Subject: One rescue submersible for a salvage ship

Hello,

We are putting together the submarine rescue system for one navy's salvage ship. We need one crewed, free-swimming rescue submersible, built this year; no more will follow. Two pilots take it down and bring back eight survivors of 80 kg each, who come in through the bottom. Some will be hurt, so we want 600 mm clear there. The transfer skirt that seals on the submarine is a separate contract. Leave it off.

It works in sea water at 600 m and is proof tested at 8.4 MPa. It must make way against 2 knots, hover, and turn on the spot. Each dive includes an hour at full main power, from a 120 V supply. If it is trapped, ten people must live for 72 hours, and the pilots must be able to send it up with all electric power dead. On the surface the top openings must stand at least 0.4 m above still water.

On the ship it has a space 10 m long and 2.6 m wide, with 3.2 m of height above the chocks, hatches shut. Our timber chocks are 277 mm high, and the bottom hatch must hang open there for cleaning. The gear lifts 20 t. Its hook closes round a 90 mm pin and needs 200 mm between cheeks; a second, light sling leg is allowed. The craft must hang level.

Windows go to ASME PVHO-1, weld procedures to EN ISO 15614-1, and outside electrics to IP68.

We have 5 million euros for the craft, ready to dive. We understand that you are a pressure-vessel and workboat yard with plate, welding, heat-treatment, machining and joinery shops, and that you buy castings, forgings, mouldings, rubber, springs and electronics from regular suppliers.

Regards,
Rescue systems integration

**Design reasoning**

**What the depth and the people ask**

At 600 m the sea presses with 1025 × 9.81 × 600 = 6.03 MPa; the proof test asks 8.4. Eight survivors weigh 640 kg, or 3.1 kN on each of two benches. The craft goes down with as much water in bags and leaves it behind, so its trim doesn't change.

For drag I take 5 m² of front and a coefficient of 0.8. At 2 knots that is 0.5 × 1025 × 0.8 × 5 × 1.03² = 2.2 kN.

**One long hull, or two cabins**

A single cylinder is the simplest hull. Over the same length it needs about 4.85 m of 25.4 mm shell and two hemispheres, some 5.3 t. A chamber 2.9 m long between its heads, a separate pilots' sphere and a tunnel come to about 4.7 t. They also give a door between pilots and survivors. I take the two cabins, both 1500 mm across. The price is one more narrow door.

**Steel that the budget can buy**

High-yield submarine steel would be thinner, but for one craft it means special plate and special welding. The price decides for S355.

The chamber's shell is 25.4 mm thick and bears 6.03 × 750 / 25.4 = 178 MPa, or 248 at proof, against a yield of 345. In 15.88 mm plate it would bear 397 at proof and fail. A sphere carries half as much, so sphere and heads are 15.88 mm, at 142 MPa. Five ribs, 110 deep, keep the shell round.

Shell plates are plasma cut and rolled, the aft head is spun hot, and the fore head and the sphere are welded from pressed quarters. Trunks and tunnel are sawn from 20 and 24 inch pipe. They stand into the hull, which stiffens the openings. Seal faces are finished after welding, because weld pull would spoil them.

**The way in for survivors**

The belly cover needs a land of 26 mm all round for its seal and bearing. A clear way of 600 therefore asks a cover 652 across. It would reach about 391 + 326 = 717 mm from its hinge, which is 717 above the ship's deck on the chocks: no clearance is left. A 560 cover reaches 625 and leaves about 90. Its way is 508, clear all round, because the latches travel with the cover.

Sea pressure shuts the three outer hatches. The dogs only squeeze the seal and hold against 0.3 bar in the cabin. Springs help with the top covers; a bought hand winch with a load brake works the belly cover.

**Where the batteries go**

Inside the hull, lead batteries would take the survivors' room and put hydrogen beside them. Four pods below the frame keep 14 batteries of 110 kg low, which steadies the craft. Lithium would be lighter, but lead-acid suits the price.

Each long pod holds five 24 V units, 120 V and 21 kWh. Its 559 mm pipe bears 6.03 × 279.5 / 15.88 = 106 MPa, with four rings against buckling.

**Pushing, hovering and turning**

A fixed stern screw would need large vertical thrusters beside it. Instead two ducted pods tilt together, from nozzles up to 30 degrees past level. Two lift thrusters forward balance them in the hover, and a tunnel thruster at each end turns the craft.

- **Main propellers.** Two knots asks 2.2 kN × 1.03 m/s = 2.3 kW of useful power, or about 7.6 kW at 30 % efficiency. Each motor gives 24 N m; its 6:1 reducer makes that 144 N m at 500 rpm, 7.5 kW a side before gear losses. Tapered roller bearings take the thrust.
- **Tilt.** Level and in air, two pods of about 300 kg with their weight some 0.15 m off the axis ask about 880 N m. The worm motor gives 1500 and holds by itself. Its 20 mm pin through the 70 mm shaft then bears 1500 / 0.07 = 21 kN on each of its two sections, or 68 MPa.
- **Vanes.** A slipstream of 4 m/s puts about 1.2 kN on a vane of 580 × 255, some 30 mm from its stock: 36 N m against the actuator's 80. Astern the lever grows to about 115 mm, and the same force would ask 138 N m, more than the actuator gives. A stronger actuator or a limit on astern power has to be worked out; how hard the craft may then back is to be tested.
- **Tunnel thrusters.** Each motor gives 20 N m at 1000 rpm, 2.1 kW. I expect about 0.5 kN of thrust, to be tested.

The motor pods are oil filled and kept slightly above sea pressure, so their housings don't carry the depth.

**Floating, lifting and getting home**

Syntactic foam, sawn to blocks, brings the displacement to 16.5 t. Three open ballast tanks hold 350 l for the surface, and four closed tanks trim the craft.

The lift pin must sit over a rib, 350 mm ahead of the estimated centre of gravity. A light aft leg, 2200 behind the pin, takes 162 kN × 350 / 2200 = 26 kN and levels the craft. The pin carries 136 kN and bends at about 104 MPa.

A steel slab of 294 kg in water hangs on two open hooks. Drawing either pin drops it: one is electric, the other is worked by a hand pump in the sphere.

**Skin for a single craft**

Large moulds for every panel would be paid for once and used once. Most of the fairing is 3 mm aluminium sheet, cut flat, rolled or folded. Rounded and tub-shaped covers are vacuum formed in ASA, with draft on their walls. The lower tail is pressed aluminium and can be welded. All of it floods, so it needs vents but not pressure walls.

**Cables, gas and air**

No traction cable enters the hull. Contactors and drives sit on the frames; lower-voltage feeds and signals pass through bolted penetrator plates. The pods' cables cross to the tilting side close to its axis, where they move least.

Four 30-litre bottles at 200 bar hold 24 m³ of oxygen. Ten people at 25 l/h need 18 in 72 hours. Eight tins carry 40 kg of absorbent, and reserve batteries run the scrubbers.

Motors, reducers, actuators, valves, penetrators, bottles and instruments are bought.

**Building and reaching it again**

The hull is welded first. The sphere's sole, 1050 across, goes in before the sphere is closed, as no hatch would pass it. Frames follow, then cabin outfit, the outer hatches, tail frame, tanks, thrusters and most of the foam. The stern drive, battery pods, fairing and deck fittings come last.

Each motor pod is built on the bench and pinned to the cross shaft. Pod caps unbolt for the batteries. Charging and gas filling are behind oval side covers.

**Check against the brief**

- **600 m and proof:** shell stresses hold, at 248 MPa of 345 at proof. Against buckling only the long pods are worked out: round within 0.5 %, they first yield at 11.5 MPa. The same sum is due for chamber, ribs, sphere, short pods and trim tanks before release. The least margin in stress is at the hull openings, an estimated 1.6 times working pressure; to be proof tested.
- **Ten people:** to be tested. Each survivor has 625 mm of bench. Benches 260 below the hull's axis would leave only about 0.8 m of height over the cushion, and 0.66 m under the ribs. They lie 360 below it, and 60 further inboard to spare the ribs, which gives about 0.94 m, and 0.79 under the foam pads on the ribs. The cushions lie between the ribs. The tins still fit under the benches, and the reserve packs stand on shelves 35 below the floor. The gap between the benches is 420, where the higher ones would leave 540, so head and leg room are to be tried with eight people.
- **600 mm way in:** missed, at 508. The skids must be 100 mm deeper, so that a 652 cover clears the deck by 100, at 2.92 m of height where 3.2 is allowed. The wider trunk and its hull opening have to be worked out again. The crew's hatches and the tunnel door are 470, and 410 between lugs, which is tight for an injured person. How the hurt get out on the ship stays open: by the belly way on the chocks, or by a wider tower hatch.
- **2 knots, hovering and turning:** to be tested.
- **One hour at full power:** 15 kW / 0.85 = 17.6 kWh of 42 installed. Met on paper at nominal capacity; what cold and aged lead-acid gives at this rate has to be worked out from its maker's curves, and is to be tested.
- **72 hours:** to be tested. Oxygen is enough in total, but the chamber's own two bottles hold 12 m³ where eight people need 14.4, so it must share the pilots' pair.
- **Ascent without power:** provided by the hand pump while the pods are dry; the drop is to be tested.
- **Openings above water:** an estimated 0.5 m against 0.4; to be tested.
- **Space:** met. Length is 8.07 m, or 8.71 at the pods' worst angle, of 10; width 2.34 m of 2.6; height 2.82 m above the chocks, or 2.92 with the deeper skids, of 3.2.
- **Lift:** 16.5 t ready to dive, against 20. My mass budget of 13.8 t with chocks is overrun: the craft alone is an estimated 15.6 t. It is to be weighed, and the level hang tried.
- **Hook and chocks:** met, with a 90 mm pin, 200 between cheeks, and about 90 under the open hatch, or 100 under the 652 cover on deeper skids.
- **120 V:** met, by five 24 V batteries in series.
- **Window and weld standards, IP68:** to be tested and certified.
- **5 million euros, built this year:** not costed or scheduled; prices and delivery times of the bought parts, and our own hours, have to be added up first. S355, stock pipe, lead-acid batteries and sheet fairings serve it.

Two weak spots remain. Until the skirt is fitted nobody can be taken off a submarine, and I have made no mounting for it. A ring for it must be welded on round the belly trunk before stress relief, to the skirt maker's loads. The battery pods can't be shed in an emergency, and a flooded long one takes in over 400 kg of water, more than the 294 that the drop weight gives back. The weight must therefore bring the craft up with one long pod flooded; its size, and the foam to carry it, have to be worked out.

Not yet in the model that follows:

- **Holding up release:** belly way and skids, skirt ring, the way out for the hurt, the vanes' actuators or astern limit, the drop weight with its foam, and whatever the buckling sums ask.
- **Can follow:** the cable of the chamber's air monitor, which crosses the aft port seat 0.2 to 0.3 m over the cushion, and must be led round the aft end of the bench.

design.py (build123d, millimetres) builds the pieces and their assembly, and ends with product, the parts list, where each made piece names the folder of its shop programs. Its other words: bodies: what moves as one, the first standing still; joins: how the copies of a body hold; joints: a tree, each at 0 in the pose drawn; stops: copies that meet at the end of a range; couples: gears, screws, belts and cables; followers: pushed along until they touch; springs: their two ends; cables: drawn only; order: each copy with the way it comes from, and how far; show: about six seconds of the product at work; carries: the load of its use; yearly: how many are made in a year; spec: the ratings, loads, sizes and flows of such a product; drives: what moves each axis; balances: it walks, flies, swims or balances. Part 1 of 7:

FILE: design.py
"""MSM-1/S rescue submersible for 600 m. x runs from the tail tip to the bow; starboard is -y."""

import math
from collections import defaultdict
from contextlib import contextmanager
from functools import cache

from build123d import *


# Stock plate, weld gap, glue line, press fit, and what is left of a flat gasket's thickness
SKIN, PLATE_5, PLATE_6, PLATE_10, PLATE_13, PLATE_16, PLATE_19, PLATE_25, PLATE_32, PLATE_38, SLAB = 3.04, 4.76, 6.35, 9.53, 12.7, 15.88, 19.05, 25.4, 31.75, 38.1, 152.4
GAP, GLUE, TIGHT, SQUEEZED = 0.2, 0.1, 0.04, 0.8
CLEAR = {3: 3.4, 4: 4.5, 4.8: 5.5, 6: 6.6, 8: 9, 10: 11, 12: 13.5, 16: 17.5}
PILOT = 3.8  # for 4.8 tapping screws
FLOOD_D, AIR_HOLE = 10, 16  # let the sea into a hollow that isn't built for its pressure, and its air out
STARBOARD, PORT = SIDES = (-1, 1)

# Pressure hull: sphere, tunnel and rescue chamber
HULL_R, HEAD_T, SHELL_T = 750, PLATE_16, PLATE_25
CHORD = 3  # degrees; large domes are laid out in short chords
CHAMBER_AFT, CHAMBER_FWD, CHAMBER_Z = 2100, 5000, 1520
COURSE = (CHAMBER_FWD - CHAMBER_AFT) / 2
SPHERE_X, SPHERE_Z, SPHERE_SEAM = 6950, 1480, 45
TUNNEL_D, TUNNEL_T, TUNNEL_Z, TUNNEL_AFT, TUNNEL_FWD = 610, 25.4, 1500, 5590, 6310
TRUNK_D, PIPE_T = 508, 19.05
RIB_X, RIB_WEB = (2250, 2800, 3350, 3900, 4450), 110  # the foremost rib lies under the lift pin
FLOOR_DROP, FLOOR_W, FLOOR_BOLT_Y = 520, 330, 120
BENCH_DROP, BENCH_Y, BENCH_W, BENCH_BACK, PLANK_L = 360, 355, 290, 100, 2500  # low and inboard, for head room
CUSHION, CUSHION_X, ABSORBENT, ABSORBENT_AT = (500, 250, 50), (290, 820), (170, 140, 500), (430, -437)
PACK, PACK_AT, PACK_SHELF, PACK_DROP = (400, 170, 180), (4700, 378), (4940, 290), 555  # reserve packs; their shelf's forward end and inboard edge, and its depth under the axis, which clears the benches
RIB_PAD, RIB_PAD_FROM = (33, 20, 40), 35  # foam on the ribs' edges: width, reach to each side of the edge, degrees of arc; and the angle over the level where it starts
WALL_PAD, MONITOR, MONITOR_X, MONITOR_LEAN, MONITOR_WAY = (210, 60), (160, 110, 70), 2525, 15, (55, 80, 10)  # air monitors: at the chamber's crown, and off the port bow of the sphere
FLANGE_D, FLANGE_BORE, FLANGE_L, FLANGE_OUT, FLANGE_PCD, FLANGE_BOLTS = 480, 380, 80, 755, 430, 12
COVER_PLATE_T, SPIGOT_L, PENETRATOR_PCD, PENETRATORS, PENETRATOR_THREAD, OXYGEN_PORT = 30, 20, 220, 6, 24, (0, 55)
GLAND_D, GLAND_H, GLAND_SPIGOT = 50, 14, (36, 16)  # a welded boss that gives a valve or penetrator a flat seat on a tube
PLATE_SEAL_D, SPIGOT_PLAY, SHORT_STUB = 398, 2, 22  # the plate seals on the face of its flange, which is ground after welding
SOLE_DROP, SOLE_HOLE, SOLE_D = 500, 200, 1050
SOLE_CLIP_R, SOLE_SCREW_R, SOLE_SCREW_HOLE, SOLE_CLIP_ANGLES = 480, 500, 11, (35, 90, 145)  # the sole lies on clips, and its wide holes let the sphere shrink under it

# Trunks and hatches
TOWER_X, PILOT_X, BELLY_X = 5380, 6900, 5270
TOP_SEAT_Z, BELLY_SEAT_Z = 2985, 727
TOWER_FOOT, TOWER_MITRE, PILOT_FOOT, BELLY_HEAD, BELLY_MITRE = 1970, 24, 2110, 970, 24  # the trunks stand into the hull, and stiffen their openings
BELLY_D, BELLY_T, BELLY_WAY, BELLY_SEAL_D = TUNNEL_D, TUNNEL_T, 508, 534  # the survivors' way is clear all round, and as wide as its cover can shut
FLARE_H, FLARE_DRAIN = 120, 15  # the room behind the flare floods and drains by a hole on its forward side
SEAT_D, SEAT_BORE, SEAT_TAB, SEAT_LUG_R, SEAT_LUG_W = 600, 470, 260, 205, 50
SEAT_T, SEAT_FACE_D = 37, 464  # the seal face is skimmed after welding, outside the lugs
BELLY_FACE_D, BELLY_EAR_R, BELLY_EAR_D = 620, 318, 40  # and that of the belly seat inside its ears
HATCH_SEAL_D, HATCH_CORD, HATCH_GROOVE = 526, 7, (9.53, 5.6)
COVER_D, COVER_BORE, COVER_RING_T, COVER_R, COVER_T, COVER_EDGE_Z = 560, 472, 37.7, 520, PLATE_13, 32  # the ring takes the thrust of the dome
PIN_X, PIN_Z, PIN_D, EYE_R, LUG_Y, ARM_Y = 345, 10, 24, 28, 94, 77
BAR_D, BAR_R, BAR_ANGLE, HATCH_SWING, BELLY_OPEN = 20, 76, 130, 100, 87
STOP_ANGLE = BAR_ANGLE - HATCH_SWING - math.degrees(math.asin((EYE_R + BAR_D / 2) / BAR_R))
SPRING_WIRE, SPRING_R, SPRING_COILS, SPRING_PITCH, SPRING_LEG, SPRING_PRELOAD = 12.5, 54, 10, 13.5, 50, 5
SEAT_NOTCH = (166, 6)  # width and corner radius; the seat is cut back to the cover's rim, to clear the spring
ARBOR_D, PLUNGER_R, PLUNGER_THREAD, PLUNGER_PIN, PLUNGER_STROKE, QUADRANT_R = 94, 34, 16, 8, 8, 44
HUB_D, HUB_TOP, HUB_FOOT, SPINDLE_D, SPINDLE_END, SPINDLE_FLAT = 64, 101, -SEAT_T, 30, 24, 9
SPINDLE_PLAY, END_WASHER_D = 0.15, 40
DOG_R, DOG_W, DOG_HUB_R, WHEEL_D, WHEEL_RIM, WHEEL_SPACER, SPACER_BORE, UNLOCK = 228, 36, 42, 340, 22, 50, 26, 60
DOG_RIB = (215, 46, 14)  # reach, depth at root and tip: the dogs bear 1 bar in the cabin at 120 MPa, and its relief valve opens at 0.3
DETENT_R, DETENT_ANGLE, DETENT_HOLE, DETENT_BALL, DETENT_BODY, DOG_STOP_ANGLE = 70, 270, 8, 10, (16, 33), 150
COVER_VALVE_R, BELLY_VALVE_R = 150, 62
RAMP_FROM, RAMP_L, RAMP_H, DOG_SLACK = 198, 28, 2, 0.6  # the dogs squeeze the seal by 11 %, and the sea presses the cover home
LUG_ANGLES, SEAT_FIXING_R = (60, 180, 300), 219
POST_R, POST_D, POST_SPIGOT, POST_PLAY, LATCH_SPRING = 205, 40, 25, 0.15, 1.5  # the belly cover carries its latches, and takes them out of the way
LATCH_L, LATCH_W, LATCH_EYE, LATCH_WING, LATCH_RAMP = 140, 24, 22, (46, 70, 8), (20, 3)  # wing: from, to, width of its flat
WINCH_X, WINCH, CRANK, CRANK_SHAFT = 4900, (160, 110, 110), (120, 80), (16, 30)  # crank: radius, handle

# Viewports
VIEW_TILT, VIEW_FROM, VIEW_TO, VIEW_RING_D = 13, 650, 1030, 620
WINDOW_SEAT_D, WINDOW_D, WINDOW_T, WINDOW_PCD, WINDOW_BOLTS = 460, 390, 90, 425, 12
PORT_Z, PORT_HOLE, PORT_D, PORT_WINDOW, PORT_T, PORT_PCD = 2715, 120, 170, 110, 25, 140

# Battery pods
POD_D, POD_T, POD_Z = 559, 15.88, 640
LONG_POD, SHORT_POD = (1350, 4330, 870), (6290, 7720, 760)  # aft joint, forward joint, y
POD_RING_D, POD_EAR_R, POD_EAR_D, POD_BOLTS, GASKET_T = 575, 302, 40, 6, 2
POD_SEAL_D, POD_CORD, POD_GROOVE = 551, 5.33, (7.2, 4.2)
CAP_T, CAP_SKIRT, CAP_RISE, CAP_KNUCKLE, DEEP_CAP_RISE, DEEP_KNUCKLE = PLATE_13, 10, 115, 45, 205, 140
SKID_W, SKID_H, SKID_T, LONG_SKID, SHORT_SKID = 160, 92, 10, (1490, 4160), (6420, 7560)
HANGER_Y, HANGER_AHEAD, TAB, TAB_Z, BOSS_D, FOOT_Z, FOOT = 200, 45, (180, 130), 873, 56, 924, (120, 460)
BATTERY, TRAY_DROP, TRAY_WALL, TRAY_STOP, FUSE, FUSE_Y = (520, 330, 290), 150, 80, (55, 300), (40, 60, 90), (92, 135)
POD_BAYS, STIFFENER_BORE = 5, 450  # with these rings a long pod that is round within 0.5 % first yields at 11.5 MPa, 1.9 times the sea's pressure
HANDLE, HANDLE_D, HANDLE_BEND, HANDLE_AT = (80, 45), 12, 20, (180, 120)  # on the aft caps of the long pods
BLOCKS, BLOCK = ((2135, 870), (3600, 870), (6850, 740)), (940, 560)
SKID_Z = POD_Z - math.sqrt((POD_D / 2) ** 2 - (SKID_W / 2 - SKID_T) ** 2) - SKID_H

# Fairing: seams along the side, half beam and heights
S1, S2, S3, S4, S5, S6, BOW = 1950, 3590, 4270, 5115, 5850, 6500, 7040
AFT_BEAM, WIDEST, TAPER, DECK, SHOULDER = 1040, 1090, 0.075, 2285, 190
AFT_SEAM, FWD_SEAM, TOP_SEAM, SEAM = 1480, 1460, 2085, 3
SKIRT_Z, BELLY_Z, BOW_Z = 905, 820, 950
LOWER_EDGE = ((S2, SKIRT_Z), (4390, SKIRT_Z), (4490, BELLY_Z), (6100, BELLY_Z), (6190, BOW_Z), (BOW + 55, BOW_Z))
BLISTER_Y, BLISTER_TOP, BLISTER_R, BEND_R, SILL = 1155, 1173, 107, 5, (60, 950)
CREASE = ((S2, 1500), (4070, TOP_SEAM))
VENTS, VENT_D = ((3315, 1825), (3315, 1645)), 76
STEPS, STEP = ((6005, 1802), (6240, 1578), (6005, 1352), (6240, 1128), (6005, 903)), (112, 72)
OVALS, OVAL, OVAL_SCREWS = ((5315, 1945), (6690, 1945)), (290, 180), 12
FLAP_AT, FLAP, FLAP_TAB = (3305, 1335), (185, 175), (50, 20)
BUTTON, PAD, POCKET_SLOT = (64, 28), (52, 46), (10, 80)
RIM_END, RIM_FRONT, RIM_INNER = 7100, 7260, 310
MOULD_T = PLATE_5
DRAFT = 0.022  # of their straight walls
PROUD = MOULD_T - SKIN
SCREWS = {
    "aft": [*[(2110 + 165 * k, 2065) for k in range(9)], *[(x, 1625 + 88 * k) for x in (S1 + 25, S2 - 28) for k in range(6)], *[(x, 1502) for x in (2230, 2370, 2720, 2880, 3240)]],
    "mid": [(3625, 1700), (3625, 2000), (3900, 2050), (4240, 1860), (3625, 1300), (4240, 1200), (3700, 1520), (4130, 1520), (3810, 1810), (3985, 1910)],
    "fore": [(4385, 1860), (4990, 1860), (5150, 2050), (5770, 2055), (5885, 1960), (6465, 1860), (6555, 2050), (7000, 2050)],
}
BUTTONS = {"aft": [(x, AFT_SEAM) for x in (2055, 2540, 3015, 3455)], "mid": [(x, FWD_SEAM) for x in (3690, 4138)],
           "fore": [*[(x, FWD_SEAM) for x in (4380, 4690, 4990, 5235, 5615, 6000, 6380, 6620, 6890)], (5600, 1000)]}
PADS = {"aft": [], "mid": [], "fore": [(4305, 950), (5085, 866), (5145, 866), (5600, 866), (5815, 870), (6468, 980), (6560, 980), (6985, 980)]}
SILL_PADS, NOSE_PADS, NOSE_SILL = (1985, 2375, 2760, 3135, 3545), (3635, 4230), (3600, 4245)
BULGE_SCREWS = [(S1 - 25, 1680 + 76 * k) for k in range(6)]
RIM_SCREWS = [(BOW + 35, z) for z in (1000, 1500, 2000)]
LIP_OUT, LIP_AFT, DUCT_SEAM, SHOULDER_SCREW = 16, 1820, (S5 + 15, 6200, 1930), 50  # the lip along the lower edge; the seam under the bow duct; degrees up the shoulder

# Outer frames and what they carry
AFT_FRAMES, MID_FRAME, TOWER_FRAME, WAIST_FRAME, SPHERE_FRAME, BOW_FRAME = (2185, 2810, 3405), 4200, 4950, 5730, 6525, 7050
FRAME_INNER, FRAME_FOOT = 300, FOOT_Z + PLATE_13
DECK_SCREW_Y, CABLE_WAY, WAIST_WAY, WAY_D = 700, (700, 1020), (520, 1020), 90
HOSE_WAY, HOSE_WAY_D, SPHERE_WAY, SONAR_WAY, BOW_WAYS = (792, 1480), 60, (700, 1010), (600, 1900), ((720, 1960), (720, 1050))
BOTTLE_D, BOTTLE_L, BOTTLE_HOLE, AIR_AT, OXYGEN_AT, CLAMP = 180, 1540, 192, (1030, 1072), (850, 2060), (8, 30)
AFT_BOTTLE_X, FWD_BOTTLE_X = AFT_FRAMES[2] + 80, TOWER_FRAME + 280  # their feet; the necks point aft
BOX, BOX_FOOT, AFT_BOX_AT, FWD_BOX_AT, FWD_DRIVE_AT, ANODE_AT = (220, 180, 110), (20, 5), (900, 1720), (760, 1250), (760, 1600), (900, 1350)
CHARGE_BOX, CHARGE_AT, FILL_BOX, FILL_AT = (120, 100, 150), (790, 1945), (120, 100, 250), (850, 2000)  # behind the oval covers
TANK_D, TANK_T, TANK_L, TANK_AT, VALVE_L = 324, PLATE_10, 560, (800, 1500), 60
AFT_TANK_AT, KEEL_SADDLE_X, KEEL_SADDLE_W = (2220, 300, 610), (2320, 2680), 200
BALLAST_T, SIDE_BALLAST, SIDE_VALVES = 2.66, (830, 1025, 960, 1950), (250, 985)  # inboard, outboard, foot, top; vent and blow valve from the middle
WAIST_BALLAST, WAIST_BALLAST_Z, WAIST_VALVES = (355, 560, 380), TUNNEL_Z + TUNNEL_D / 2, ((270, -100), (270, 100))
WAIST_BALLAST_X = WAIST_FRAME + 15
BEARER_X, BEARER_Y, BEARER_SCREWS = (3440, 4995), 200, (3650, 4130, 4330, 4940)
TIE_X, TIE_L, TIE_DEPTH, TIE_POCKET = (3480, 3830), 365, 15, (32, 20)  # the rods that hold the foam of the deck house down against its 1.2 kN of lift
WEIGHT, WEIGHT_X, WEIGHT_TOP, RELEASE_PITCH, RELEASE_Z, RELEASE_D = (700, 410), 3950, 628, 640, 718, 30
HOOK_R, HOOK_JAW, HOOK_SLOT, HOOK_PLAY, HOOK_WEB, FORK_PLAY, FORK_W, FORK_DROP = 48, 25, 40, 5, 30, 4, 150, 36  # the plays leave room for weld pull, paint and rust

# Buoyancy: blocks of syntactic foam, sawn to length, width and height. With them the craft displaces 16.5 t, and floats level
# with ten people aboard and the trim tanks half full.
FOAM_DENSITY = 0.35
FLOATS = {"Stern float": (480, 140, 840), "Duct float": (250, 260, 260), "Head float": (430, 290, 280), "Ridge float": (300, 220, 310), "Quarter float": (310, 260, 350),
          "Bulge float": (350, 110, 450), "Crest float": (520, 190, 185), "Upper aft float": (225, 265, 430), "Lower aft float": (225, 170, 500), "Side float": (370, 190, 790),
          "Bilge float": (370, 140, 220), "Shoulder float": (570, 150, 185), "Deck float": (570, 470, 110), "Tow float": (570, 375, 95), "Waist float": (450, 190, 440), "Upper waist float": (450, 270, 260),
          "Tail float": (340, 220, 150), "Flank float": (250, 165, 230), "Flat float": (250, 250, 100), "House float": (680, 900, 170), "Roof float": (520, 840, 165), "Horn float": (245, 515, 400),
          "Walk float": (730, 450, 120), "Aft keel float": (440, 290, 460), "Fore keel float": (530, 290, 460), "Belly float": (340, 580, 400),
          "Tower float": (370, 110, 1000), "Step float": (720, 260, 160), "Heel float": (850, 230, 390), "Garboard float": (860, 70, 480),
          "Core float": (480, 180, 180), "Hip float": (280, 175, 490), "Haunch float": (130, 320, 280), "Outer bulge float": (260, 100, 325), "Liner float": (450, 75, 450),
          "Lower liner float": (370, 75, 270), "Box float": (160, 145, 680), "Lower waist float": (320, 270, 180), "Ballast float": (680, 75, 500), "Neck float": (120, 200, 1000),
          "Tunnel float": (320, 185, 1170), "Bow float": (490, 270, 215), "Skeg float": (380, 290, 460), "Mid keel float": (170, 290, 460), "Chine float": (760, 450, 120), "Throat float": (380, 640, 360)}
KEEL_FLOATS = ("Aft keel float", "Fore keel float", "Belly float", "Heel float", "Garboard float", "Skeg float", "Mid keel float", "Chine float", "Throat float", "Hip float", "Haunch float")

# Tail
TAIL_AFT, TAIL_R, TAIL_SLOPE, TAIL_BEAM, TAIL_BANDS = 600, 440, 0.72, 1036, 12
UPPER_AXIS, LOWER_AXIS = ((10, 75), (305, 75)), ((10, -80), (480, -240))  # of the corner radius: (y, z) at the cone and at S1
BULGE_Y, LAP = AFT_BEAM + PROUD - SHOULDER, 55
BULGE = (*[(x, BULGE_Y + DRAFT * (x - S1 + LAP), DECK - SHOULDER + DRAFT * (x - S1)) for x in (2200, 1870)], (1700, 826, 2040), (1550, 778, 1980), (1420, 705, 1920), (1320, 618, 1865), (1255, 520, 1820))
BULGE_FOOT = ((1255, 1795), (1870, 1630), (2200, 1610))
BLISTER_END = ((2200, 1048, 1066), (1900, 1048, 1066), (1790, 1022, 1055), (1690, 962, 1020), (1600, 872, 965), (1530, 760, 905))
TAIL_WELD = 1330  # the lower shell is pressed in two pieces
TAIL_CUT = ((TAIL_WELD, 500), (TAIL_WELD, 860), (1490, 950), (1600, 950), (1720, 915), (1820, SKIRT_Z), (2100, SKIRT_Z), (2100, 500))
LEDGE = ((1080, 778), (1405, 950), 1315, 1425)  # the step on the flank: aft and forward corner, bottom, top
CONE, CONE_FLAT = ((0, 0), (2, 12), (10, 27), (28, 48), (60, 74), (225, 180), (400, 298), (TAIL_AFT - SEAM, 425)), 28
UPPER_LAP = ((920, 40), (1030, 42), (1115, 26), (1215, 14), (1335, 7))  # x at the seam, degrees round the corner
LOWER_LAP, BULGE_LAP = ((740, 37), (865, 38), (975, 39), (1065, 39)), ((1520, 24), (1660, 21), (1810, 18))
FLANK_LAP_X, FLANK_LAP_Z, CONE_LAP_X, CONE_LAP = S1 - 30, (1320, 1200, 1050), 570, 8
CONE_SCREW_X, SEAM_ROW, FORMER_W, BULKHEAD_HOLE = (120, 310, 520), 16, 70, (1520, 400)
GIRDER, GIRDER_ANGLES, YOKE = (250, 335, 480), (-20, 90, 200), (235, 142)  # girder: inner radius, outer radius at bulkhead and head

# Stern drive: a pod's sizes run along its own axis from the tilt axis
TILT_X, TILT_Z, POD_Y, TILT_RANGE = 400, 1310, 780, (-120, 0)
CROSS_D, CROSS_L, CROSS_PIN, CROSS_PIN_Y, DRIVE_PIN_Y = 70, 1310, 20, 610, 85
BRACKET_Y, BRACKET_R, OUTRIGGER_D, OUTRIGGER_END, BUSH_D, BUSH_L, BUSH_FLANGE = 114, 75, 110, 552, 86, 80, 8
BUSH_PLAY, END_FLOAT = 0.3, 1  # the seats of the bushes are finished in line after welding
TILT_BOLTS = ((120, -45), (120, 45), (170, -45), (170, 45))
MOTOR_D, BAND_D, BAND, MOTOR_FOOT, RAW_BORE, STATOR_D, GEAR_D = 240, 270, 90, -375, 196, 202, 205
STATOR_Z, STATOR_BORE, ROTOR_D, ROTOR_SHAFT_D, PLATE_Z, GEAR_TOP = (-360, -225), 130, 128, 32, -60, 75
END_CAP_Z, END_CAP_PCD, NOSE_PCD, MOTOR_BOLTS, TRUNNION_D, TRUNNION_SEAT = (-530, -475), 221, 240, 6, 110, 115
LOWER_BEARING_Z, RESOLVER_Z, SUN_D, SUN_TOP, SUN_L, SUN_FLAT, RATIO = -400, (-86, -62), 20, 5, 36, 8.5, 6
SMALL_PIN, REDUCER_PIN_R, REDUCER_PIN_Z, OIL_PORT = 8, 88, 61, (36, 18, 7)  # port in a motor's side: diameter, spigot, depth to its seal
SUN_PLAY, SUN_SHOULDER, DOWEL_ANGLE, DOWEL_Z, OIL_WAY_R, OIL_WAY_D = 0.03, 24, 60, -56, 70, 14
PLUG, PLUG_DEPTH, BLEED_Z, BLEED_ANGLE = (16, 1.5, 10), 16, (129, 445), 120  # a pod is filled through its end cap, nozzle up, and bled at the top of both rooms in its nose
NOSE, NOSE_CAVITY, NOSE_BORE = ((108, 110), (82, 400), (60, 480)), (150, 135), 50
ROLLER, CAP_D, CAP_L, CAP_PCD, SHAFT_SEAL = (35, 62, 18), 116, 20, 92, (52, 8)
CUP_DEPTH, SHIM_T, PRELOAD_GAP, NOSE_GAP = 12, 0.5, 2, 0.3  # the shims are chosen for 0.05 of end play
SHAFT_D, SHAFT_END_D, SHAFT_Z, KEY, KEY_Z = 42, 25, (50, 100, 503, 600), (8, 7, 40), (75, 552)
PROP, SPINNER_L, SIDE_HOLES = (584, 116, 100, 560), 70, (-135, -195, -255)  # propeller: diameter, hub, length, pitch
NOZZLE_Z, NOZZLE_D, NOZZLE_TOP_D, LINER_D, NOZZLE_T, NOZZLE_VENT = (420, 720), 700, 636, 594, 2.66, 245
STRUT_T, STRUT_W, STRUT_OUT, FIN_OUT, VANE_Z, VANE_SPAN, VANE_LEAN, VANE_SWING = PLATE_32, 34, 385, 410, 810, 580, 30, 35
VANE = ((-75, 4), (-60, 12), (-30, 17), (0, 18), (60, 14), (180, 3))  # along the chord from the pivot, half thickness
STOCK_D, STOCK_DEPTH, PIVOT_D, SET_SCREW, ACTUATOR, ACTUATOR_PCD, BRACKET_X = 20, 40, 12, (6, 10), (66, 150), 80, 300

# Tunnel thrusters
DUCT_D, DUCT_T, THRUSTER, THRUSTER_PCD, SMALL_PROP, SMALL_SHAFT, SMALL_KEY = 324, SKIN, (110, 240), 86, (308, 60, 60, 300), 20, 6
STERN_DUCT, BOW_DUCT, UP_DUCT, UP_DUCT_Z, UP_CABLE_Z, DUCT_CABLE_Y = (1270, 1060), (6290, 2110), (5965, 770), (1000, 2165), 1220, -60
SPIDER_Y, STERN_SPIDER_Y, UP_SPIDER_Z, GRILLE_Y, GRILLE_LEAN, GRILLE_PITCH, GRILLE_BAR, SADDLE_W, CABLE_HOLE = 380, 560, 1800, 868, 0.36, 44, 5, 240, 24
GRILLE_SCREW_R, GRILLE_TAB, GRILLE_RIM = 143, 24, 8
SADDLE_L, SADDLE_Y, SADDLE_Z, DUCT_HANGER_L = UP_DUCT[0] - WAIST_FRAME - PLATE_13 / 2, 520, (1290, 1710), 600

# Tower and deck
WING = ((4300, 630), (5080, 790), 2460)
TOWER_AFT = ((5083, 790), (5790, 770), (5880, 595), (5964, 595))
TOWER_FWD = ((5967, 595), (6050, 595), (6140, 755), (6750, 712), (6980, 590), (7190, 330), (7190, 2))
CROWN_RAKE = (15, 15, 25)
TOWER_Z, CHEEK, CHEEK_TOP, CHEEK_RAKE, CHEEKS, CROWN = 2615, (630, 430), 240, ((190, 30, 25), (15, 90, 25)), ((5455, 550), (6458, 492)), (5957, 360, 1100)
TOWER_SLOTS, CLEAT, CLEAT_Z = ((5180, 110), (5570, 280), (6570, 110)), (60, 8, 30), {"Cleat": 2400, "Tall cleat": 2500}  # width, thickness, height over the screw
TOWER_WEB_X, TOWER_WEB_W = (5700, SPHERE_FRAME), 540
CHEEK_LIGHT, LIGHT_NECK, TRANSDUCERS, DECK_WAY_Y = (150, 115), 20, ((-110, -450), (40, -450)), 330
LIFT_X, LIFT, LIFT_Y, LIFT_PIN = RIB_X[-1], (250, 2660), 100, 90
BRIDLE_X, BRIDLE_EYE = RIB_X[0], (120, 2370, 36)
HOUSE_X, HOUSE, HOUSE_TOP, MOULD_FLANGE, MOULD_R = 3690, (730, 960, 185), (650, 896, 180, 100), 30, 16
HOUSE_TOP_SCREWS, CHEEK_SCREW, CROWN_SCREW = ((-280, 120), (200, 120)), (-215, 130), (60, 140)  # along the side wall from its middle, and up
HORN_AT, HORN, TOW_AT, TOW = (3030, -220), (320, 600, 415), (2685, -482), (150, 110, 345)
TOW_FOOT, TOW_BOLT, TOW_EYE, TOW_BEND, TOW_HEEL, TOW_BEVEL = 250, (100, 30), (20, 250, 40), 11, 100, 7  # with its web the bracket yields at 50 kN, ten times the drag at 3 knots
BUOY_AT, BUOY, BUOY_TILT = (2350, -290, 2430), (260, 160, 390), 14
HOOD, HOOD_R, HOOD_Y, HOOD_BAR_X = (RIM_FRONT + 5, 7740, 690, 2000), 70, 600, 7620
STAND, STAND_Y, GUARD, LAMP_Z, LAMP_PITCH = (7400, 7690, 1050), (20, 220), (150, 470), 260, 136

# Pilots' cabin; places are from the middle of the sphere
CONSOLE_X, CONSOLE, SEAT_AT, PILOT_SEAT = 280, (240, 220, 260, 340), (-235, 225), (290, 260, 80)  # the pilots sit with their legs on each side of the console
RESERVE_X, RESERVE, LADDER_X, LADDER = -375, (200, 160, 200), -180, (130, 110, 130)
SHELF_DROP, SHELF, SHELF_Y, SHELF_STATIONS = 245, (-240, 340, 470), 555, (-125, 70, 245)  # a shelf: aft end, forward end, inboard edge
GYRO, SCRUBBER, SHELF_BOX = (120, 140, 180), (120, 120, 380), (120, 120, 120)
SPHERE_PORTS = {"gauge": "Depth gauge", "starboard": "Penetrator", "buoy": "Oil gland", "emergency": "Penetrator", "weight": "Oil gland", "port": "Penetrator"}
DESK_HOLES = {"Joystick": (-55, -50, 50), "Stop switch": (-55, 60, 30), "Instrument": (40, 0, 90)}
DESK_DEPTH, DESK_LIP = {"Joystick": 50, "Stop switch": 45, "Instrument": 70}, 45
PROBE_Y, PROBE, FEED_PLUG_Y, PROBE_PLUGS = 45, (20, 30), -46, ((38, -25), (48, 0))
BOARD_FUSE, FUSE_PEG = (-49, 16), (11.25, 2.7)  # first pin of the 5 x 20 fuse holder; distance and hole of its peg
BOARD, BOARD_PITCH, BOARD_Z, STANDOFF = (120, 80, 1.6), (110, 70), 120, 10

X, Y, Z = Vector(1, 0, 0), Vector(0, 1, 0), Vector(0, 0, 1)
UP, DOWN = (Align.CENTER, Align.CENTER, Align.MIN), (Align.CENTER, Align.CENTER, Align.MAX)
CUT, COMMON = Mode.SUBTRACT, Mode.INTERSECT


# ---------------------------------------------------------------- sketches and features that many pieces share

def polar(r, angle, about=(0, 0)):
    return about[0] + r * math.cos(math.radians(angle)), about[1] + r * math.sin(math.radians(angle))


def arc(r, start, end, about=(0, 0), step=CHORD):
    count = max(round(abs(end - start) / step), 1)
    return [polar(r, start + (end - start) * k / count, about) for k in range(count + 1)]


def beside(line, distance):
    """The line that runs at a distance on the left of the given one."""
    ways = [(Vector(b) - Vector(a)).normalized() for a, b in zip(line, line[1:])]
    left = [Vector(-way.Y, way.X) for way in ways]
    moved = [Vector(point) + (a + b) * (distance / (1 + a.dot(b))) for point, a, b in zip(line, left[:1] + left, left + left[-1:])]
    return [(point.X, point.Y) for point in moved]


def between(line, x):
    """The height of a line at x."""
    a, b = next(((a, b) for a, b in zip(line, line[1:]) if x <= b[0]), line[-2:])
    return a[1] + (b[1] - a[1]) * (x - a[0]) / (b[0] - a[0])


def facing(point, normal, across=None):
    normal = Vector(normal).normalized()
    return Plane(point, x_dir=across or (X if abs(normal.X) < 1e-6 else normal.cross(Z) if abs(normal.Z) < 0.99 else Y), z_dir=normal).location


def circle_of(diameter, count, z=0, start=0):
    return [Pos(*polar(diameter / 2, start + 360 * k / count), z) for k in range(count)]


def outline(*points, plane=Plane.XZ):
    with BuildSketch(plane) as sketch:
        Polygon(*points, align=None)
    return sketch.sketch


def wall(line, thickness):
    """The section of a wall that lies on the right of a line."""
    return outline(*line, *beside(line, -thickness)[::-1])


def folded(line, thickness, radius=BEND_R, plane=Plane.XZ):
    """The section of a sheet that lies on the right of a line, with an inside radius at each fold."""
    other = beside(line, -thickness)
    with BuildSketch(plane) as sketch:
        Polygon(*line, *other[::-1], align=None)
        for k in range(1, len(line) - 1):
            left = (Vector(line[k]) - Vector(line[k - 1])).cross(Vector(line[k + 1]) - Vector(line[k])).Z > 0
            inside = radius[k - 1] if isinstance(radius, tuple) else radius
            for corner, r in ((line[k], inside + thickness * (not left)), (other[k], inside + thickness * left)):
                fillet(sketch.vertices().sort_by_distance((*corner, 0))[0], r)
    return sketch.sketch


def holes(spots, diameter, depth, lead=0):
    """Holes that go down from each spot, begun a lead above it."""
    if spots:
        with Locations(*[spot * Pos(0, 0, lead) for spot in spots]):
            Cylinder(diameter / 2, depth + lead, align=DOWN, mode=CUT)


def through(points, diameter, thickness):
    holes([Pos(*point, thickness) for point in points], diameter, thickness)


def ring_section(bore, diameter, low, high, edge=0):
    inner, outer = bore / 2, diameter / 2
    if not edge:
        return outline((inner, low), (outer, low), (outer, high), (inner, high))
    return outline((inner, low), (outer - edge, low), (outer, low + edge), (outer, high - edge), (outer - edge, high), (inner, high))


def ring(bore, diameter, length, edge=0):
    with BuildPart() as part:
        revolve(ring_section(bore, diameter, 0, length, edge), Axis.Z)
    return part.part


def mirrored(piece):
    with BuildPart() as part:
        add(piece)
        mirror(about=Plane.XZ, mode=Mode.REPLACE)
    return part.part


def sheet_on(faces, thickness):
    """Sheet metal inside these faces, with its edges square to the sheet."""
    return Solid.thicken(Shell(faces) if len(faces) > 1 else faces[0], -thickness)


def slab(x0, x1, y0, y1, z0, z1):
    return Solid.make_box(x1 - x0, y1 - y0, z1 - z0, Plane((x0, y0, z0)))


def rod(diameter, start, end):
    way = Vector(end) - Vector(start)
    return Solid.make_cylinder(diameter / 2, way.length, Plane(start, z_dir=way))


# ---------------------------------------------------------------- pressure hull
# Seams are full-penetration butt welds to a qualified low-hydrogen procedure (EN ISO 15614-1), and all are radiographed or tested by ultrasound.
# Chamber, fore head, sphere and covers are stress relieved at 580 C before their seal faces are machined, and the two closing seams under heating bands.
# The shell is rolled round within 0.25 %; its ends are ground 1 in 4 to the thinner heads, and are drawn square

HEAD_LINE, HEAD_OUTSIDE = arc(HULL_R - HEAD_T, -90, 0), arc(HULL_R, -90, 0)  # a hemisphere, from its pole
SPHERE, VIEW = Vector(SPHERE_X, 0, SPHERE_Z), X.rotate(Axis.Y, VIEW_TILT)
# Head and sphere are welded from pressed petals; a petal runs between two angles about y, from ahead downward
HEAD_CROWN, HEAD_KEEL, PETAL_GAP = (-90, 0), (0, 90), 0.15
SPHERE_CROWN, SPHERE_KEEL = (SPHERE_SEAM + 90, SPHERE_SEAM + 270), (SPHERE_SEAM - 90, SPHERE_SEAM + 90)


def make_aft_head():
    with BuildPart() as part:
        revolve(outline(*HEAD_LINE, *HEAD_OUTSIDE[::-1]), Axis.Z)
        Cylinder(FLANGE_D / 2 + GAP, 2 * HULL_R, mode=CUT)
    return part.part


def opening(diameter, start, way):
    return rod(diameter + GAP, start, Vector(start) + way * 2 * HULL_R)


def petal(angles, seam, *openings):
    """A starboard petal about the middle of its dome, with a weld gap on the centre line and at the seam."""
    with BuildPart() as part:
        revolve(outline(*HEAD_LINE, *HEAD_OUTSIDE[::-1], plane=Plane.XY.rotated((0, angles[0], 0))), Axis.Y, angles[1] - angles[0])
        Box(3 * HULL_R, PETAL_GAP, 3 * HULL_R, mode=CUT)
        Box(3 * HULL_R, 3 * HULL_R, PETAL_GAP, rotation=(0, seam, 0), mode=CUT)
        add(openings, mode=CUT)
    return part.part


def head_petal(angles, trunk_d, trunk_x, way):
    return petal(angles, HEAD_KEEL[0], opening(TUNNEL_D, Z * (TUNNEL_Z - CHAMBER_Z), X), opening(trunk_d, X * (trunk_x - CHAMBER_FWD), way))


@cache
def make_head_crown():
    return head_petal(HEAD_CROWN, TRUNK_D, TOWER_X, Z)


@cache
def make_head_keel():
    return head_petal(HEAD_KEEL, BELLY_D, BELLY_X, -Z)


@cache
def make_sphere_crown():
    return petal(SPHERE_CROWN, SPHERE_CROWN[0], opening(TUNNEL_D, Z * (TUNNEL_Z - SPHERE_Z), -X), opening(TRUNK_D, X * (PILOT_X - SPHERE_X), Z))


@cache
def make_sphere_keel():
    """The viewport's opening is cut fore and aft, which leaves a bevel for the weld."""
    r = TRUNK_D / 2
    inner, outer = (math.sqrt(radius ** 2 - r ** 2) * VIEW.Z for radius in (HULL_R - HEAD_T - 0.3, HULL_R))
    with BuildSketch(Plane.YZ) as view:
        with Locations((0, (inner + outer) / 2)):
            Ellipse(r + 0.6, r * VIEW.X + (inner - outer) / 2)
    return petal(SPHERE_KEEL, SPHERE_KEEL[0], extrude(view.sketch, 2 * HULL_R), opening(FLANGE_D, (0, 0, 0), -Z))


def make_port_head_crown():
    return mirrored(make_head_crown())


def make_port_head_keel():
    return mirrored(make_head_keel())


def make_port_sphere_crown():
    return mirrored(make_sphere_crown())


def make_port_sphere_keel():
    return mirrored(make_sphere_keel())


def make_shell_plate():
    with BuildPart() as part:
        revolve(ring_section(2 * (HULL_R - SHELL_T), 2 * HULL_R, 0, COURSE), Axis.Z, 180)
    return part.part


def make_belly_plate():
    """The lower half of the forward course. Its notch for the belly trunk is cut square to the plate, which leaves a bevel for the weld."""
    r, ahead = (BELLY_D + GAP) / 2, BELLY_X - CHAMBER_FWD
    corner = math.sqrt((HULL_R - SHELL_T) ** 2 - r ** 2 + ahead ** 2)
    with BuildPart() as part:
        add(make_shell_plate())
        for drop in (corner - 10, HULL_R + 10):
            with BuildSketch(Plane.XZ.offset(-drop)):
                with Locations((0, COURSE + ahead)):
                    Ellipse(r * drop / corner, r)
        loft(ruled=True, mode=CUT)
    return part.part


def make_rib():
    """Ring stiffener; it also bears the floor and the benches."""
    outer = HULL_R - SHELL_T - GAP
    with BuildPart() as part:
        with BuildSketch():
            Circle(outer)
            with BuildSketch(mode=CUT) as room:
                Circle(outer - RIB_WEB)
                with Locations((0, -FLOOR_DROP)):
                    Rectangle(2 * outer, outer, align=(Align.CENTER, Align.MAX), mode=CUT)
                for side in SIDES:
                    inner = side * (BENCH_Y - BENCH_W / 2 + 20)
                    Polygon((inner, -BENCH_DROP), (inner, -BENCH_DROP - 40), (side * 480, -FLOOR_DROP - 10), (side * outer, -FLOOR_DROP - 10), (side * outer, -BENCH_DROP), align=None, mode=CUT)
            with Locations((0, -FLOOR_DROP - 110)):
                Circle(WAY_D / 2, mode=CUT)
        extrude(amount=PLATE_13)
        seats = [(side * y, -drop, PLATE_13 / 2) for side in SIDES for y, drop in ((FLOOR_BOLT_Y, FLOOR_DROP), (BENCH_Y, BENCH_DROP))]
        holes([facing(seat, Y) for seat in seats], 8, 20)
        through([(side * ABSORBENT_AT[0] + x, ABSORBENT_AT[1]) for side in SIDES for x, _ in feet_of(ABSORBENT)], 8, PLATE_13)
    return part.part


def pipe(diameter, thickness, length, low_mitre=0, high_mitre=0):
    reach = diameter / 2 + 1
    low, high = (reach * math.tan(math.radians(mitre)) for mitre in (low_mitre, high_mitre))
    with BuildPart() as part:
        revolve(ring_section(diameter - 2 * thickness, diameter, -reach, length + reach), Axis.Z)
        extrude(outline((-reach, -low), (reach, low), (reach, length + high), (-reach, length - high)), reach, both=True, mode=COMMON)
    return part.part


def make_tunnel():
    return pipe(TUNNEL_D, TUNNEL_T, TUNNEL_FWD - TUNNEL_AFT)


def make_tower_trunk():
    with BuildPart() as part:
        add(pipe(TRUNK_D, PIPE_T, TOP_SEAT_Z - SEAT_T - TOWER_FOOT, low_mitre=-TOWER_MITRE))
        holes([facing((-TRUNK_D / 2, 0, PORT_Z - TOWER_FOOT), -X)], PORT_HOLE + GAP, 2 * PIPE_T, 1)
    return part.part


def make_pilot_trunk():
    return pipe(TRUNK_D, PIPE_T, TOP_SEAT_Z - SEAT_T - PILOT_FOOT)


def make_belly_trunk():
    return pipe(BELLY_D, BELLY_T, BELLY_HEAD - BELLY_SEAT_Z - SEAT_T, high_mitre=BELLY_MITRE)


def make_viewport_trunk():
    return pipe(TRUNK_D, PIPE_T, VIEW_TO - VIEW_FROM)


FLARE_LINE = [(TRUNK_D / 2 + GAP / 4, 0), (SEAT_D / 2 - 10, FLARE_H)]


def make_tower_flare():
    foot, rim = beside(FLARE_LINE, -PLATE_6)
    with BuildPart() as part:
        revolve(outline(*FLARE_LINE, rim, (between([foot[::-1], rim[::-1]], 0), 0)), Axis.Z)
        (r0, z0), (r1, z1) = FLARE_LINE
        holes([facing((between([(z0, r0), (z1, r1)], FLARE_DRAIN), 0, FLARE_DRAIN), (z1 - z0, 0, r0 - r1))], FLOOD_D, 1, PLATE_6 + 1)
    return part.part


def make_hull_flange():
    with BuildPart() as part:
        revolve(ring_section(FLANGE_BORE, FLANGE_D, -FLANGE_L, 0), Axis.Z)
        holes(circle_of(FLANGE_PCD, FLANGE_BOLTS, start=15), 12, 30)
    return part.part


GROOVE = (5, 2.9)  # for a cord of 3.53: width, depth


def groove(r, top):
    """The points of a seal groove in a spigot, going down."""
    width, depth = GROOVE
    return (r, top), (r - depth, top), (r - depth, top - width), (r, top - width)


def plate_blank():
    outer, spigot = FLANGE_D / 2, (FLANGE_BORE - SPIGOT_PLAY) / 2
    with BuildPart() as part:
        revolve(outline((0, COVER_PLATE_T), (outer - 2, COVER_PLATE_T), (outer, COVER_PLATE_T - 2), (outer, 0), (spigot, 0),
                        (spigot, 2 - SPIGOT_L), (spigot - 2, -SPIGOT_L), (0, -SPIGOT_L)), Axis.Z)
    return part.part


def make_penetrator_plate():
    width, depth = POD_GROOVE
    with BuildPart() as part:
        add(plate_blank())
        revolve(ring_section(PLATE_SEAL_D - width, PLATE_SEAL_D + width, 0, depth), Axis.Z, mode=CUT)
        holes(circle_of(FLANGE_PCD, FLANGE_BOLTS, COVER_PLATE_T, 15), CLEAR[12], COVER_PLATE_T)
        holes([*circle_of(PENETRATOR_PCD, PENETRATORS, COVER_PLATE_T), Pos(*OXYGEN_PORT, COVER_PLATE_T)], PENETRATOR_THREAD, COVER_PLATE_T + SPIGOT_L)
    return part.part


def seal(middle, cord=3.53):
    """An O-ring; its round cord is drawn with eight sides."""
    corner = cord / 2 / math.cos(math.pi / 8)
    with BuildPart() as part:
        revolve(outline(*[polar(corner, 22.5 + 45 * k, (middle / 2, 0)) for k in range(8)]), Axis.Z)
    return part.part


def seal_middle(diameter):
    return diameter - 0.1 - 2 * GROOVE[1] + 3.53


def spigot_seal(diameter):
    return seal(seal_middle(diameter))


PLATE_RING_MIDDLE = PLATE_SEAL_D - POD_GROOVE[0] + POD_CORD


def make_plate_seal():
    return seal(PLATE_RING_MIDDLE, POD_CORD)


def make_penetrator():
    return port_unit(34, 50)


def port_unit(diameter, height, stub=28):
    """A bought unit that screws into an M24 port, and seals on the port's face."""
    with BuildPart() as part:
        with BuildSketch():
            RegularPolygon(20, 6, major_radius=False)
        extrude(amount=16)
        Cylinder(diameter / 2, height, align=UP)
        Cylinder(PENETRATOR_THREAD / 2, stub, align=DOWN)
    return part.part


def make_power_penetrator():
    return port_unit(36, 50)


OXYGEN_STEM = 260


def make_oxygen_valve():
    """Stands inside the hull; its long spindle brings the handwheel within reach."""
    with BuildPart() as part:
        add(port_unit(38, 50, SHORT_STUB))
        Cylinder(7, OXYGEN_STEM, align=UP)
        with Locations((0, 0, OXYGEN_STEM)):
            Cylinder(25, 12, align=UP)
    return part.part


def make_oxygen_gland():
    return port_unit(38, 50, SHORT_STUB)


def make_oil_gland():
    return port_unit(30, 50)


def make_purge_valve():
    return port_unit(26, 30)


def make_safety_valve():
    return port_unit(32, VALVE_L)


def make_depth_gauge():
    return port_unit(28, 50)


def make_relief_valve():
    return port_unit(30, 36)


def make_cover_valve():
    """Its stem runs through to the inside of the cover."""
    with BuildPart() as part:
        add(port_unit(34, 24))
        Cylinder(6, 50, align=DOWN)
        with Locations((0, 0, -50)):
            Box(18, 8, 16, align=DOWN)
    return part.part


def make_gland_boss():
    r, spigot, foot = GLAND_D / 2, (GLAND_SPIGOT[0] - GAP) / 2, -GLAND_H - GLAND_SPIGOT[1]
    with BuildPart() as part:
        revolve(outline((0, 0), (r - 1, 0), (r, -1), (r, -GLAND_H), (spigot, -GLAND_H), (spigot, foot + 1), (spigot - 1, foot), (0, foot)), Axis.Z)
        holes([Pos(0, 0, 0)], PENETRATOR_THREAD, -foot)
    return part.part


def make_viewport_ring():
    return ring(WINDOW_SEAT_D + 2 * GAP, VIEW_RING_D, PLATE_38)


def window_section(diameter, thickness):
    r = diameter / 2
    return outline((0, 0), (r, 0), (r, -4), (r - thickness + 4, -thickness), (0, -thickness))


WINDOW_CONE = ((WINDOW_D / 2 - WINDOW_T + 2, -WINDOW_T - 2), (WINDOW_D / 2 + 4, 0))


def window_seat(stock=0):
    (small, low), (large, high) = WINDOW_CONE
    with BuildPart() as part:
        revolve(outline((large - stock, high), (WINDOW_SEAT_D / 2, high), (WINDOW_SEAT_D / 2, low), (small - stock, low)), Axis.Z)
        holes(circle_of(WINDOW_PCD, WINDOW_BOLTS), 10, 24)
    return part.part


def make_window_seat():
    return window_seat()

def make_window():
    with BuildPart() as part:
        revolve(window_section(WINDOW_D, WINDOW_T), Axis.Z)
    return part.part


def retainer(bore, diameter, thickness, pcd, count, screw):
    with BuildPart() as part:
        with BuildSketch():
            Circle(diameter / 2)
            Circle(bore / 2, mode=CUT)
            with PolarLocations(pcd / 2, count):
                Circle(CLEAR[screw] / 2, mode=CUT)
        extrude(amount=thickness)
    return part.part


def make_window_gasket():
    return retainer(WINDOW_D - 50, WINDOW_SEAT_D, GASKET_T, WINDOW_PCD, WINDOW_BOLTS, 10)


def make_window_retainer():
    return retainer(WINDOW_D - 50, WINDOW_SEAT_D, PLATE_13, WINDOW_PCD, WINDOW_BOLTS, 10)


PORT_FLANGE, PORT_SPIGOT = 26, 22


def make_port_seat():
    outer, spigot, r = PORT_D / 2, PORT_HOLE / 2, PORT_WINDOW / 2
    small = r - PORT_T + 2
    with BuildPart() as part:
        revolve(outline((r + 4, 0), (outer, 0), (outer, -PORT_FLANGE), (spigot, -PORT_FLANGE), (spigot, -PORT_FLANGE - PORT_SPIGOT), (small, -PORT_FLANGE - PORT_SPIGOT), (small, -PORT_T - 2)), Axis.Z)
        holes(circle_of(PORT_PCD, 4), 8, 18)
    return part.part


def make_port_window():
    with BuildPart() as part:
        revolve(window_section(PORT_WINDOW, PORT_T), Axis.Z)
    return part.part


def make_port_gasket():
    return retainer(PORT_WINDOW - 24, PORT_D - 6, GASKET_T, PORT_PCD, 4, 8)


def make_port_retainer():
    return retainer(PORT_WINDOW - 24, PORT_D - 6, PLATE_6, PORT_PCD, 4, 8)


LIFT_FOOT = CHAMBER_Z + math.sqrt(HULL_R ** 2 - LIFT_Y ** 2) - GAP / 2  # its edge beds on the shell, at the root of its weld


def make_lift_lug():
    length, top = LIFT
    with BuildPart() as part:
        with BuildSketch() as sketch:
            Rectangle(length, top - LIFT_FOOT, align=(Align.CENTER, Align.MIN))
            fillet(sketch.vertices().group_by(Axis.Y)[-1], 25)
            with Locations((0, top - LIFT_FOOT - 90)):
                Circle(LIFT_PIN / 2 + GAP, mode=CUT)
        extrude(amount=PLATE_19)
    return part.part


def make_lift_pin():
    return ring(0, LIFT_PIN, 2 * (LIFT_Y + PLATE_19 + 10))


BRIDLE_FOOT = CHAMBER_Z + HULL_R


def make_bridle_eye():
    length, top, eye = BRIDLE_EYE
    with BuildPart() as part:
        with BuildSketch() as sketch:
            Rectangle(length, top - BRIDLE_FOOT, align=(Align.CENTER, Align.MIN))
            fillet(sketch.vertices().group_by(Axis.Y)[-1], 45)
            with Locations((0, top - BRIDLE_FOOT - 45)):
                Circle(eye / 2, mode=CUT)
        extrude(amount=PLATE_19)
    return part.part


# ---------------------------------------------------------------- hatches: z points out of the seat's face, the hinge lies toward +x

SEAT_FIXINGS = [polar(SEAT_FIXING_R, angle) for angle in LUG_ANGLES]


def make_hatch_seat():
    width, depth = HATCH_GROOVE
    with BuildPart() as part:
        with BuildSketch(Plane.XY.offset(-SEAT_T)):
            Circle(SEAT_D / 2)
            with Locations((SEAT_D / 2, 0)):
                Rectangle(60, SEAT_TAB, align=(Align.MAX, Align.CENTER))
                RectangleRounded(SEAT_D - COVER_D, *SEAT_NOTCH, mode=CUT)
            Circle(SEAT_BORE / 2, mode=CUT)
            with PolarLocations(SEAT_LUG_R, 3, 180):
                Rectangle(40, SEAT_LUG_W, align=(Align.MIN, Align.CENTER))
        extrude(amount=PLATE_38)
        revolve(ring_section(SEAT_FACE_D, 2 * SEAT_D, 0, PLATE_38), Axis.Z, mode=CUT)
        revolve(ring_section(HATCH_SEAL_D - width, HATCH_SEAL_D + width, -depth, 0), Axis.Z, mode=CUT)
        holes([Pos(*spot, PLATE_38 - SEAT_T) for spot in SEAT_FIXINGS], CLEAR[6], PLATE_38)  # for screwing it to the mill
    return part.part


def make_hatch_seal():
    return seal(HATCH_SEAL_D, HATCH_CORD)


BELLY_FIXINGS = [polar(BELLY_EAR_R, 45 + 90 * k) for k in range(4)]


def make_belly_seat():
    """Its bore has no lugs: the latches catch behind the ledge that it leaves inside its trunk."""
    width, depth = HATCH_GROOVE
    with BuildPart() as part:
        with BuildSketch(Plane.XY.offset(-SEAT_T)) as sketch:
            Circle(BELLY_D / 2)
            with Locations(*BELLY_FIXINGS):
                Circle(BELLY_EAR_D / 2)
            fillet([corner for corner in sketch.vertices() if abs(corner.Y) > 1 and math.hypot(corner.X, corner.Y) < BELLY_D / 2 + GLUE], 6)
            with Locations((SEAT_D / 2, 0)):
                Rectangle(60, SEAT_TAB, align=(Align.MAX, Align.CENTER))
            Circle(BELLY_WAY / 2, mode=CUT)
        extrude(amount=PLATE_38)
        revolve(ring_section(0, BELLY_FACE_D, 0, PLATE_38), Axis.Z, mode=CUT)
        revolve(ring_section(BELLY_SEAL_D - width, BELLY_SEAL_D + width, -depth, 0), Axis.Z, mode=CUT)
        holes([Pos(*spot, PLATE_38 - SEAT_T) for spot in BELLY_FIXINGS], CLEAR[6], PLATE_38)  # for screwing it to the mill
    return part.part


def make_belly_seal():
    return seal(BELLY_SEAL_D, HATCH_CORD)


COVER_ANGLE = math.degrees(math.asin((COVER_BORE - GAP) / 2 / (COVER_R + COVER_T)))
COVER_CENTRE = (0, COVER_EDGE_Z - (COVER_R + COVER_T) * math.cos(math.radians(COVER_ANGLE)))
COVER_LINE = arc(COVER_R, 90 - COVER_ANGLE, 90, COVER_CENTRE, 2)
COVER_BACK = arc(COVER_R + COVER_T, 90, 90 - COVER_ANGLE, COVER_CENTRE, 2)


COVER_PORT = Pos(0, 0, COVER_CENTRE[1]) * Rot(0, math.degrees(math.asin(COVER_VALVE_R / (COVER_R + COVER_T))), 0) * Pos(0, 0, COVER_R + COVER_T)


def make_belly_cover():
    with BuildPart() as part:
        revolve(outline(*COVER_LINE, *COVER_BACK), Axis.Z)
        Cylinder(HUB_D / 2 + GAP / 2, 400, mode=CUT)
    return part.part


def make_hatch_cover():
    with BuildPart() as part:
        add(make_belly_cover())
        holes([COVER_PORT], GLAND_SPIGOT[0], COVER_T + 2, 1)
    return part.part


def make_cover_ring():
    return ring(COVER_BORE, COVER_D, COVER_RING_T)


def make_hatch_hub():
    outer, inner = HUB_D / 2, SPINDLE_D / 2
    with BuildPart() as part:
        revolve(outline((inner + 1, HUB_TOP), (outer - 1, HUB_TOP), (outer, HUB_TOP - 1), (outer, HUB_FOOT + 1), (outer - 1, HUB_FOOT), (inner, HUB_FOOT), (inner, HUB_TOP - 2)), Axis.Z)
    return part.part


def link(a, b, radius):
    """A sketch of two eyes and the web between them."""
    with BuildSketch() as sketch:
        SlotCenterPoint(((a[0] + b[0]) / 2, (a[1] + b[1]) / 2), b, 2 * radius)
    return sketch.sketch


HINGE = (PIN_X, PIN_Z)
CROSS_BAR, STOP_BAR = polar(BAR_R, BAR_ANGLE, HINGE), polar(BAR_R, STOP_ANGLE, HINGE)


def make_hinge_arm():
    """The hold-open plunger rides on its quadrant, and drops into the hole when the hatch is open."""
    on_cover = [(x, max(between(COVER_BACK, math.hypot(x, ARM_Y)), COVER_RING_T) + GAP / 2) for x in (140, 155, 170, 185, 200, 212, 266)]
    with BuildPart() as part:
        with BuildSketch():
            with Locations(HINGE):
                Circle(QUADRANT_R)
            Polygon(HINGE, *[polar(2 * QUADRANT_R, angle, HINGE) for angle in (-15, 55, BAR_ANGLE)], align=None, mode=COMMON)
            add(link(HINGE, CROSS_BAR, EYE_R))
            Polygon(*on_cover, (PIN_X - 15, on_cover[-1][1]), (CROSS_BAR[0], CROSS_BAR[1] + EYE_R - 4), (140, on_cover[0][1] + 18), align=None)
        extrude(amount=PLATE_16)
        through([HINGE], PIN_D + 1, PLATE_16)  # lets the cover find its seat
        through([polar(PLUNGER_R, HATCH_SWING, HINGE)], PLUNGER_PIN + 1, PLATE_16)
    return part.part


def make_hinge_lug():
    with BuildPart() as part:
        with BuildSketch():
            add(link(HINGE, STOP_BAR, EYE_R))
            Polygon((SEAT_D / 2, -SEAT_T), (PIN_X + 20, -SEAT_T), STOP_BAR, HINGE, (SEAT_D / 2, -2), align=None)
        extrude(amount=PLATE_16)
        through([HINGE], PIN_D + 0.5, PLATE_16)
        through([(PIN_X + PLUNGER_R, PIN_Z)], PLUNGER_THREAD, PLATE_16)
    return part.part


def make_plunger_body():
    r, bore = PLUNGER_THREAD / 2, PLUNGER_PIN / 2 + 0.05
    with BuildPart() as part:
        with BuildSketch():
            RegularPolygon(9.5, 6, major_radius=False)
        extrude(amount=8)
        revolve(ring_section(0, 2 * r, -15, 26), Axis.Z)
        revolve(outline((0, -15), (bore, -15), (bore, 2), (6, 2), (6, 22), (bore, 22), (bore, 26), (0, 26)), Axis.Z, mode=CUT)
    return part.part


def make_plunger_pin():
    r, tip, knob = PLUNGER_PIN / 2, ARM_Y - LUG_Y + 0.05, 26 + PLUNGER_STROKE
    with BuildPart() as part:
        revolve(outline((0, tip), (r - 1, tip), (r, tip + 1), (r, 19), (5.9, 19), (5.9, 22), (r, 22), (r, knob), (8, knob), (12, knob + 8), (12, knob + 14), (0, knob + 16)), Axis.Z)
    return part.part


def make_spring_arbor():
    return ring(PIN_D + 0.5, ARBOR_D, 2 * ARM_Y - 1, 1)


def make_cross_bar():
    return ring(0, BAR_D, 2 * ARM_Y)


def make_stop_bar():
    return ring(0, BAR_D, 2 * LUG_Y)


PIN_L = 2 * (LUG_Y + PLATE_16) + 0.5


def make_hinge_pin():
    r = PIN_D / 2
    with BuildPart() as part:
        revolve(outline((0, 0), (r - 1, 0), (r, 1), (r, PIN_L - 1), (r - 1, PIN_L), (0, PIN_L)), Axis.Z)
        holes([Pos(0, 0, PIN_L), facing((0, 0, 0), -Z)], 10, 28)
    return part.part


def make_end_washer():
    return ring(CLEAR[10], END_WASHER_D, PLATE_5)


def make_spindle_washer():
    """Carries the whole pull of the dogs across the bore of the handwheel"""
    return ring(CLEAR[10], END_WASHER_D, PLATE_10)


SPRING_SPREAD = math.degrees(math.acos((SPRING_R + SPRING_WIRE / 2 + BAR_D / 2) / BAR_R))
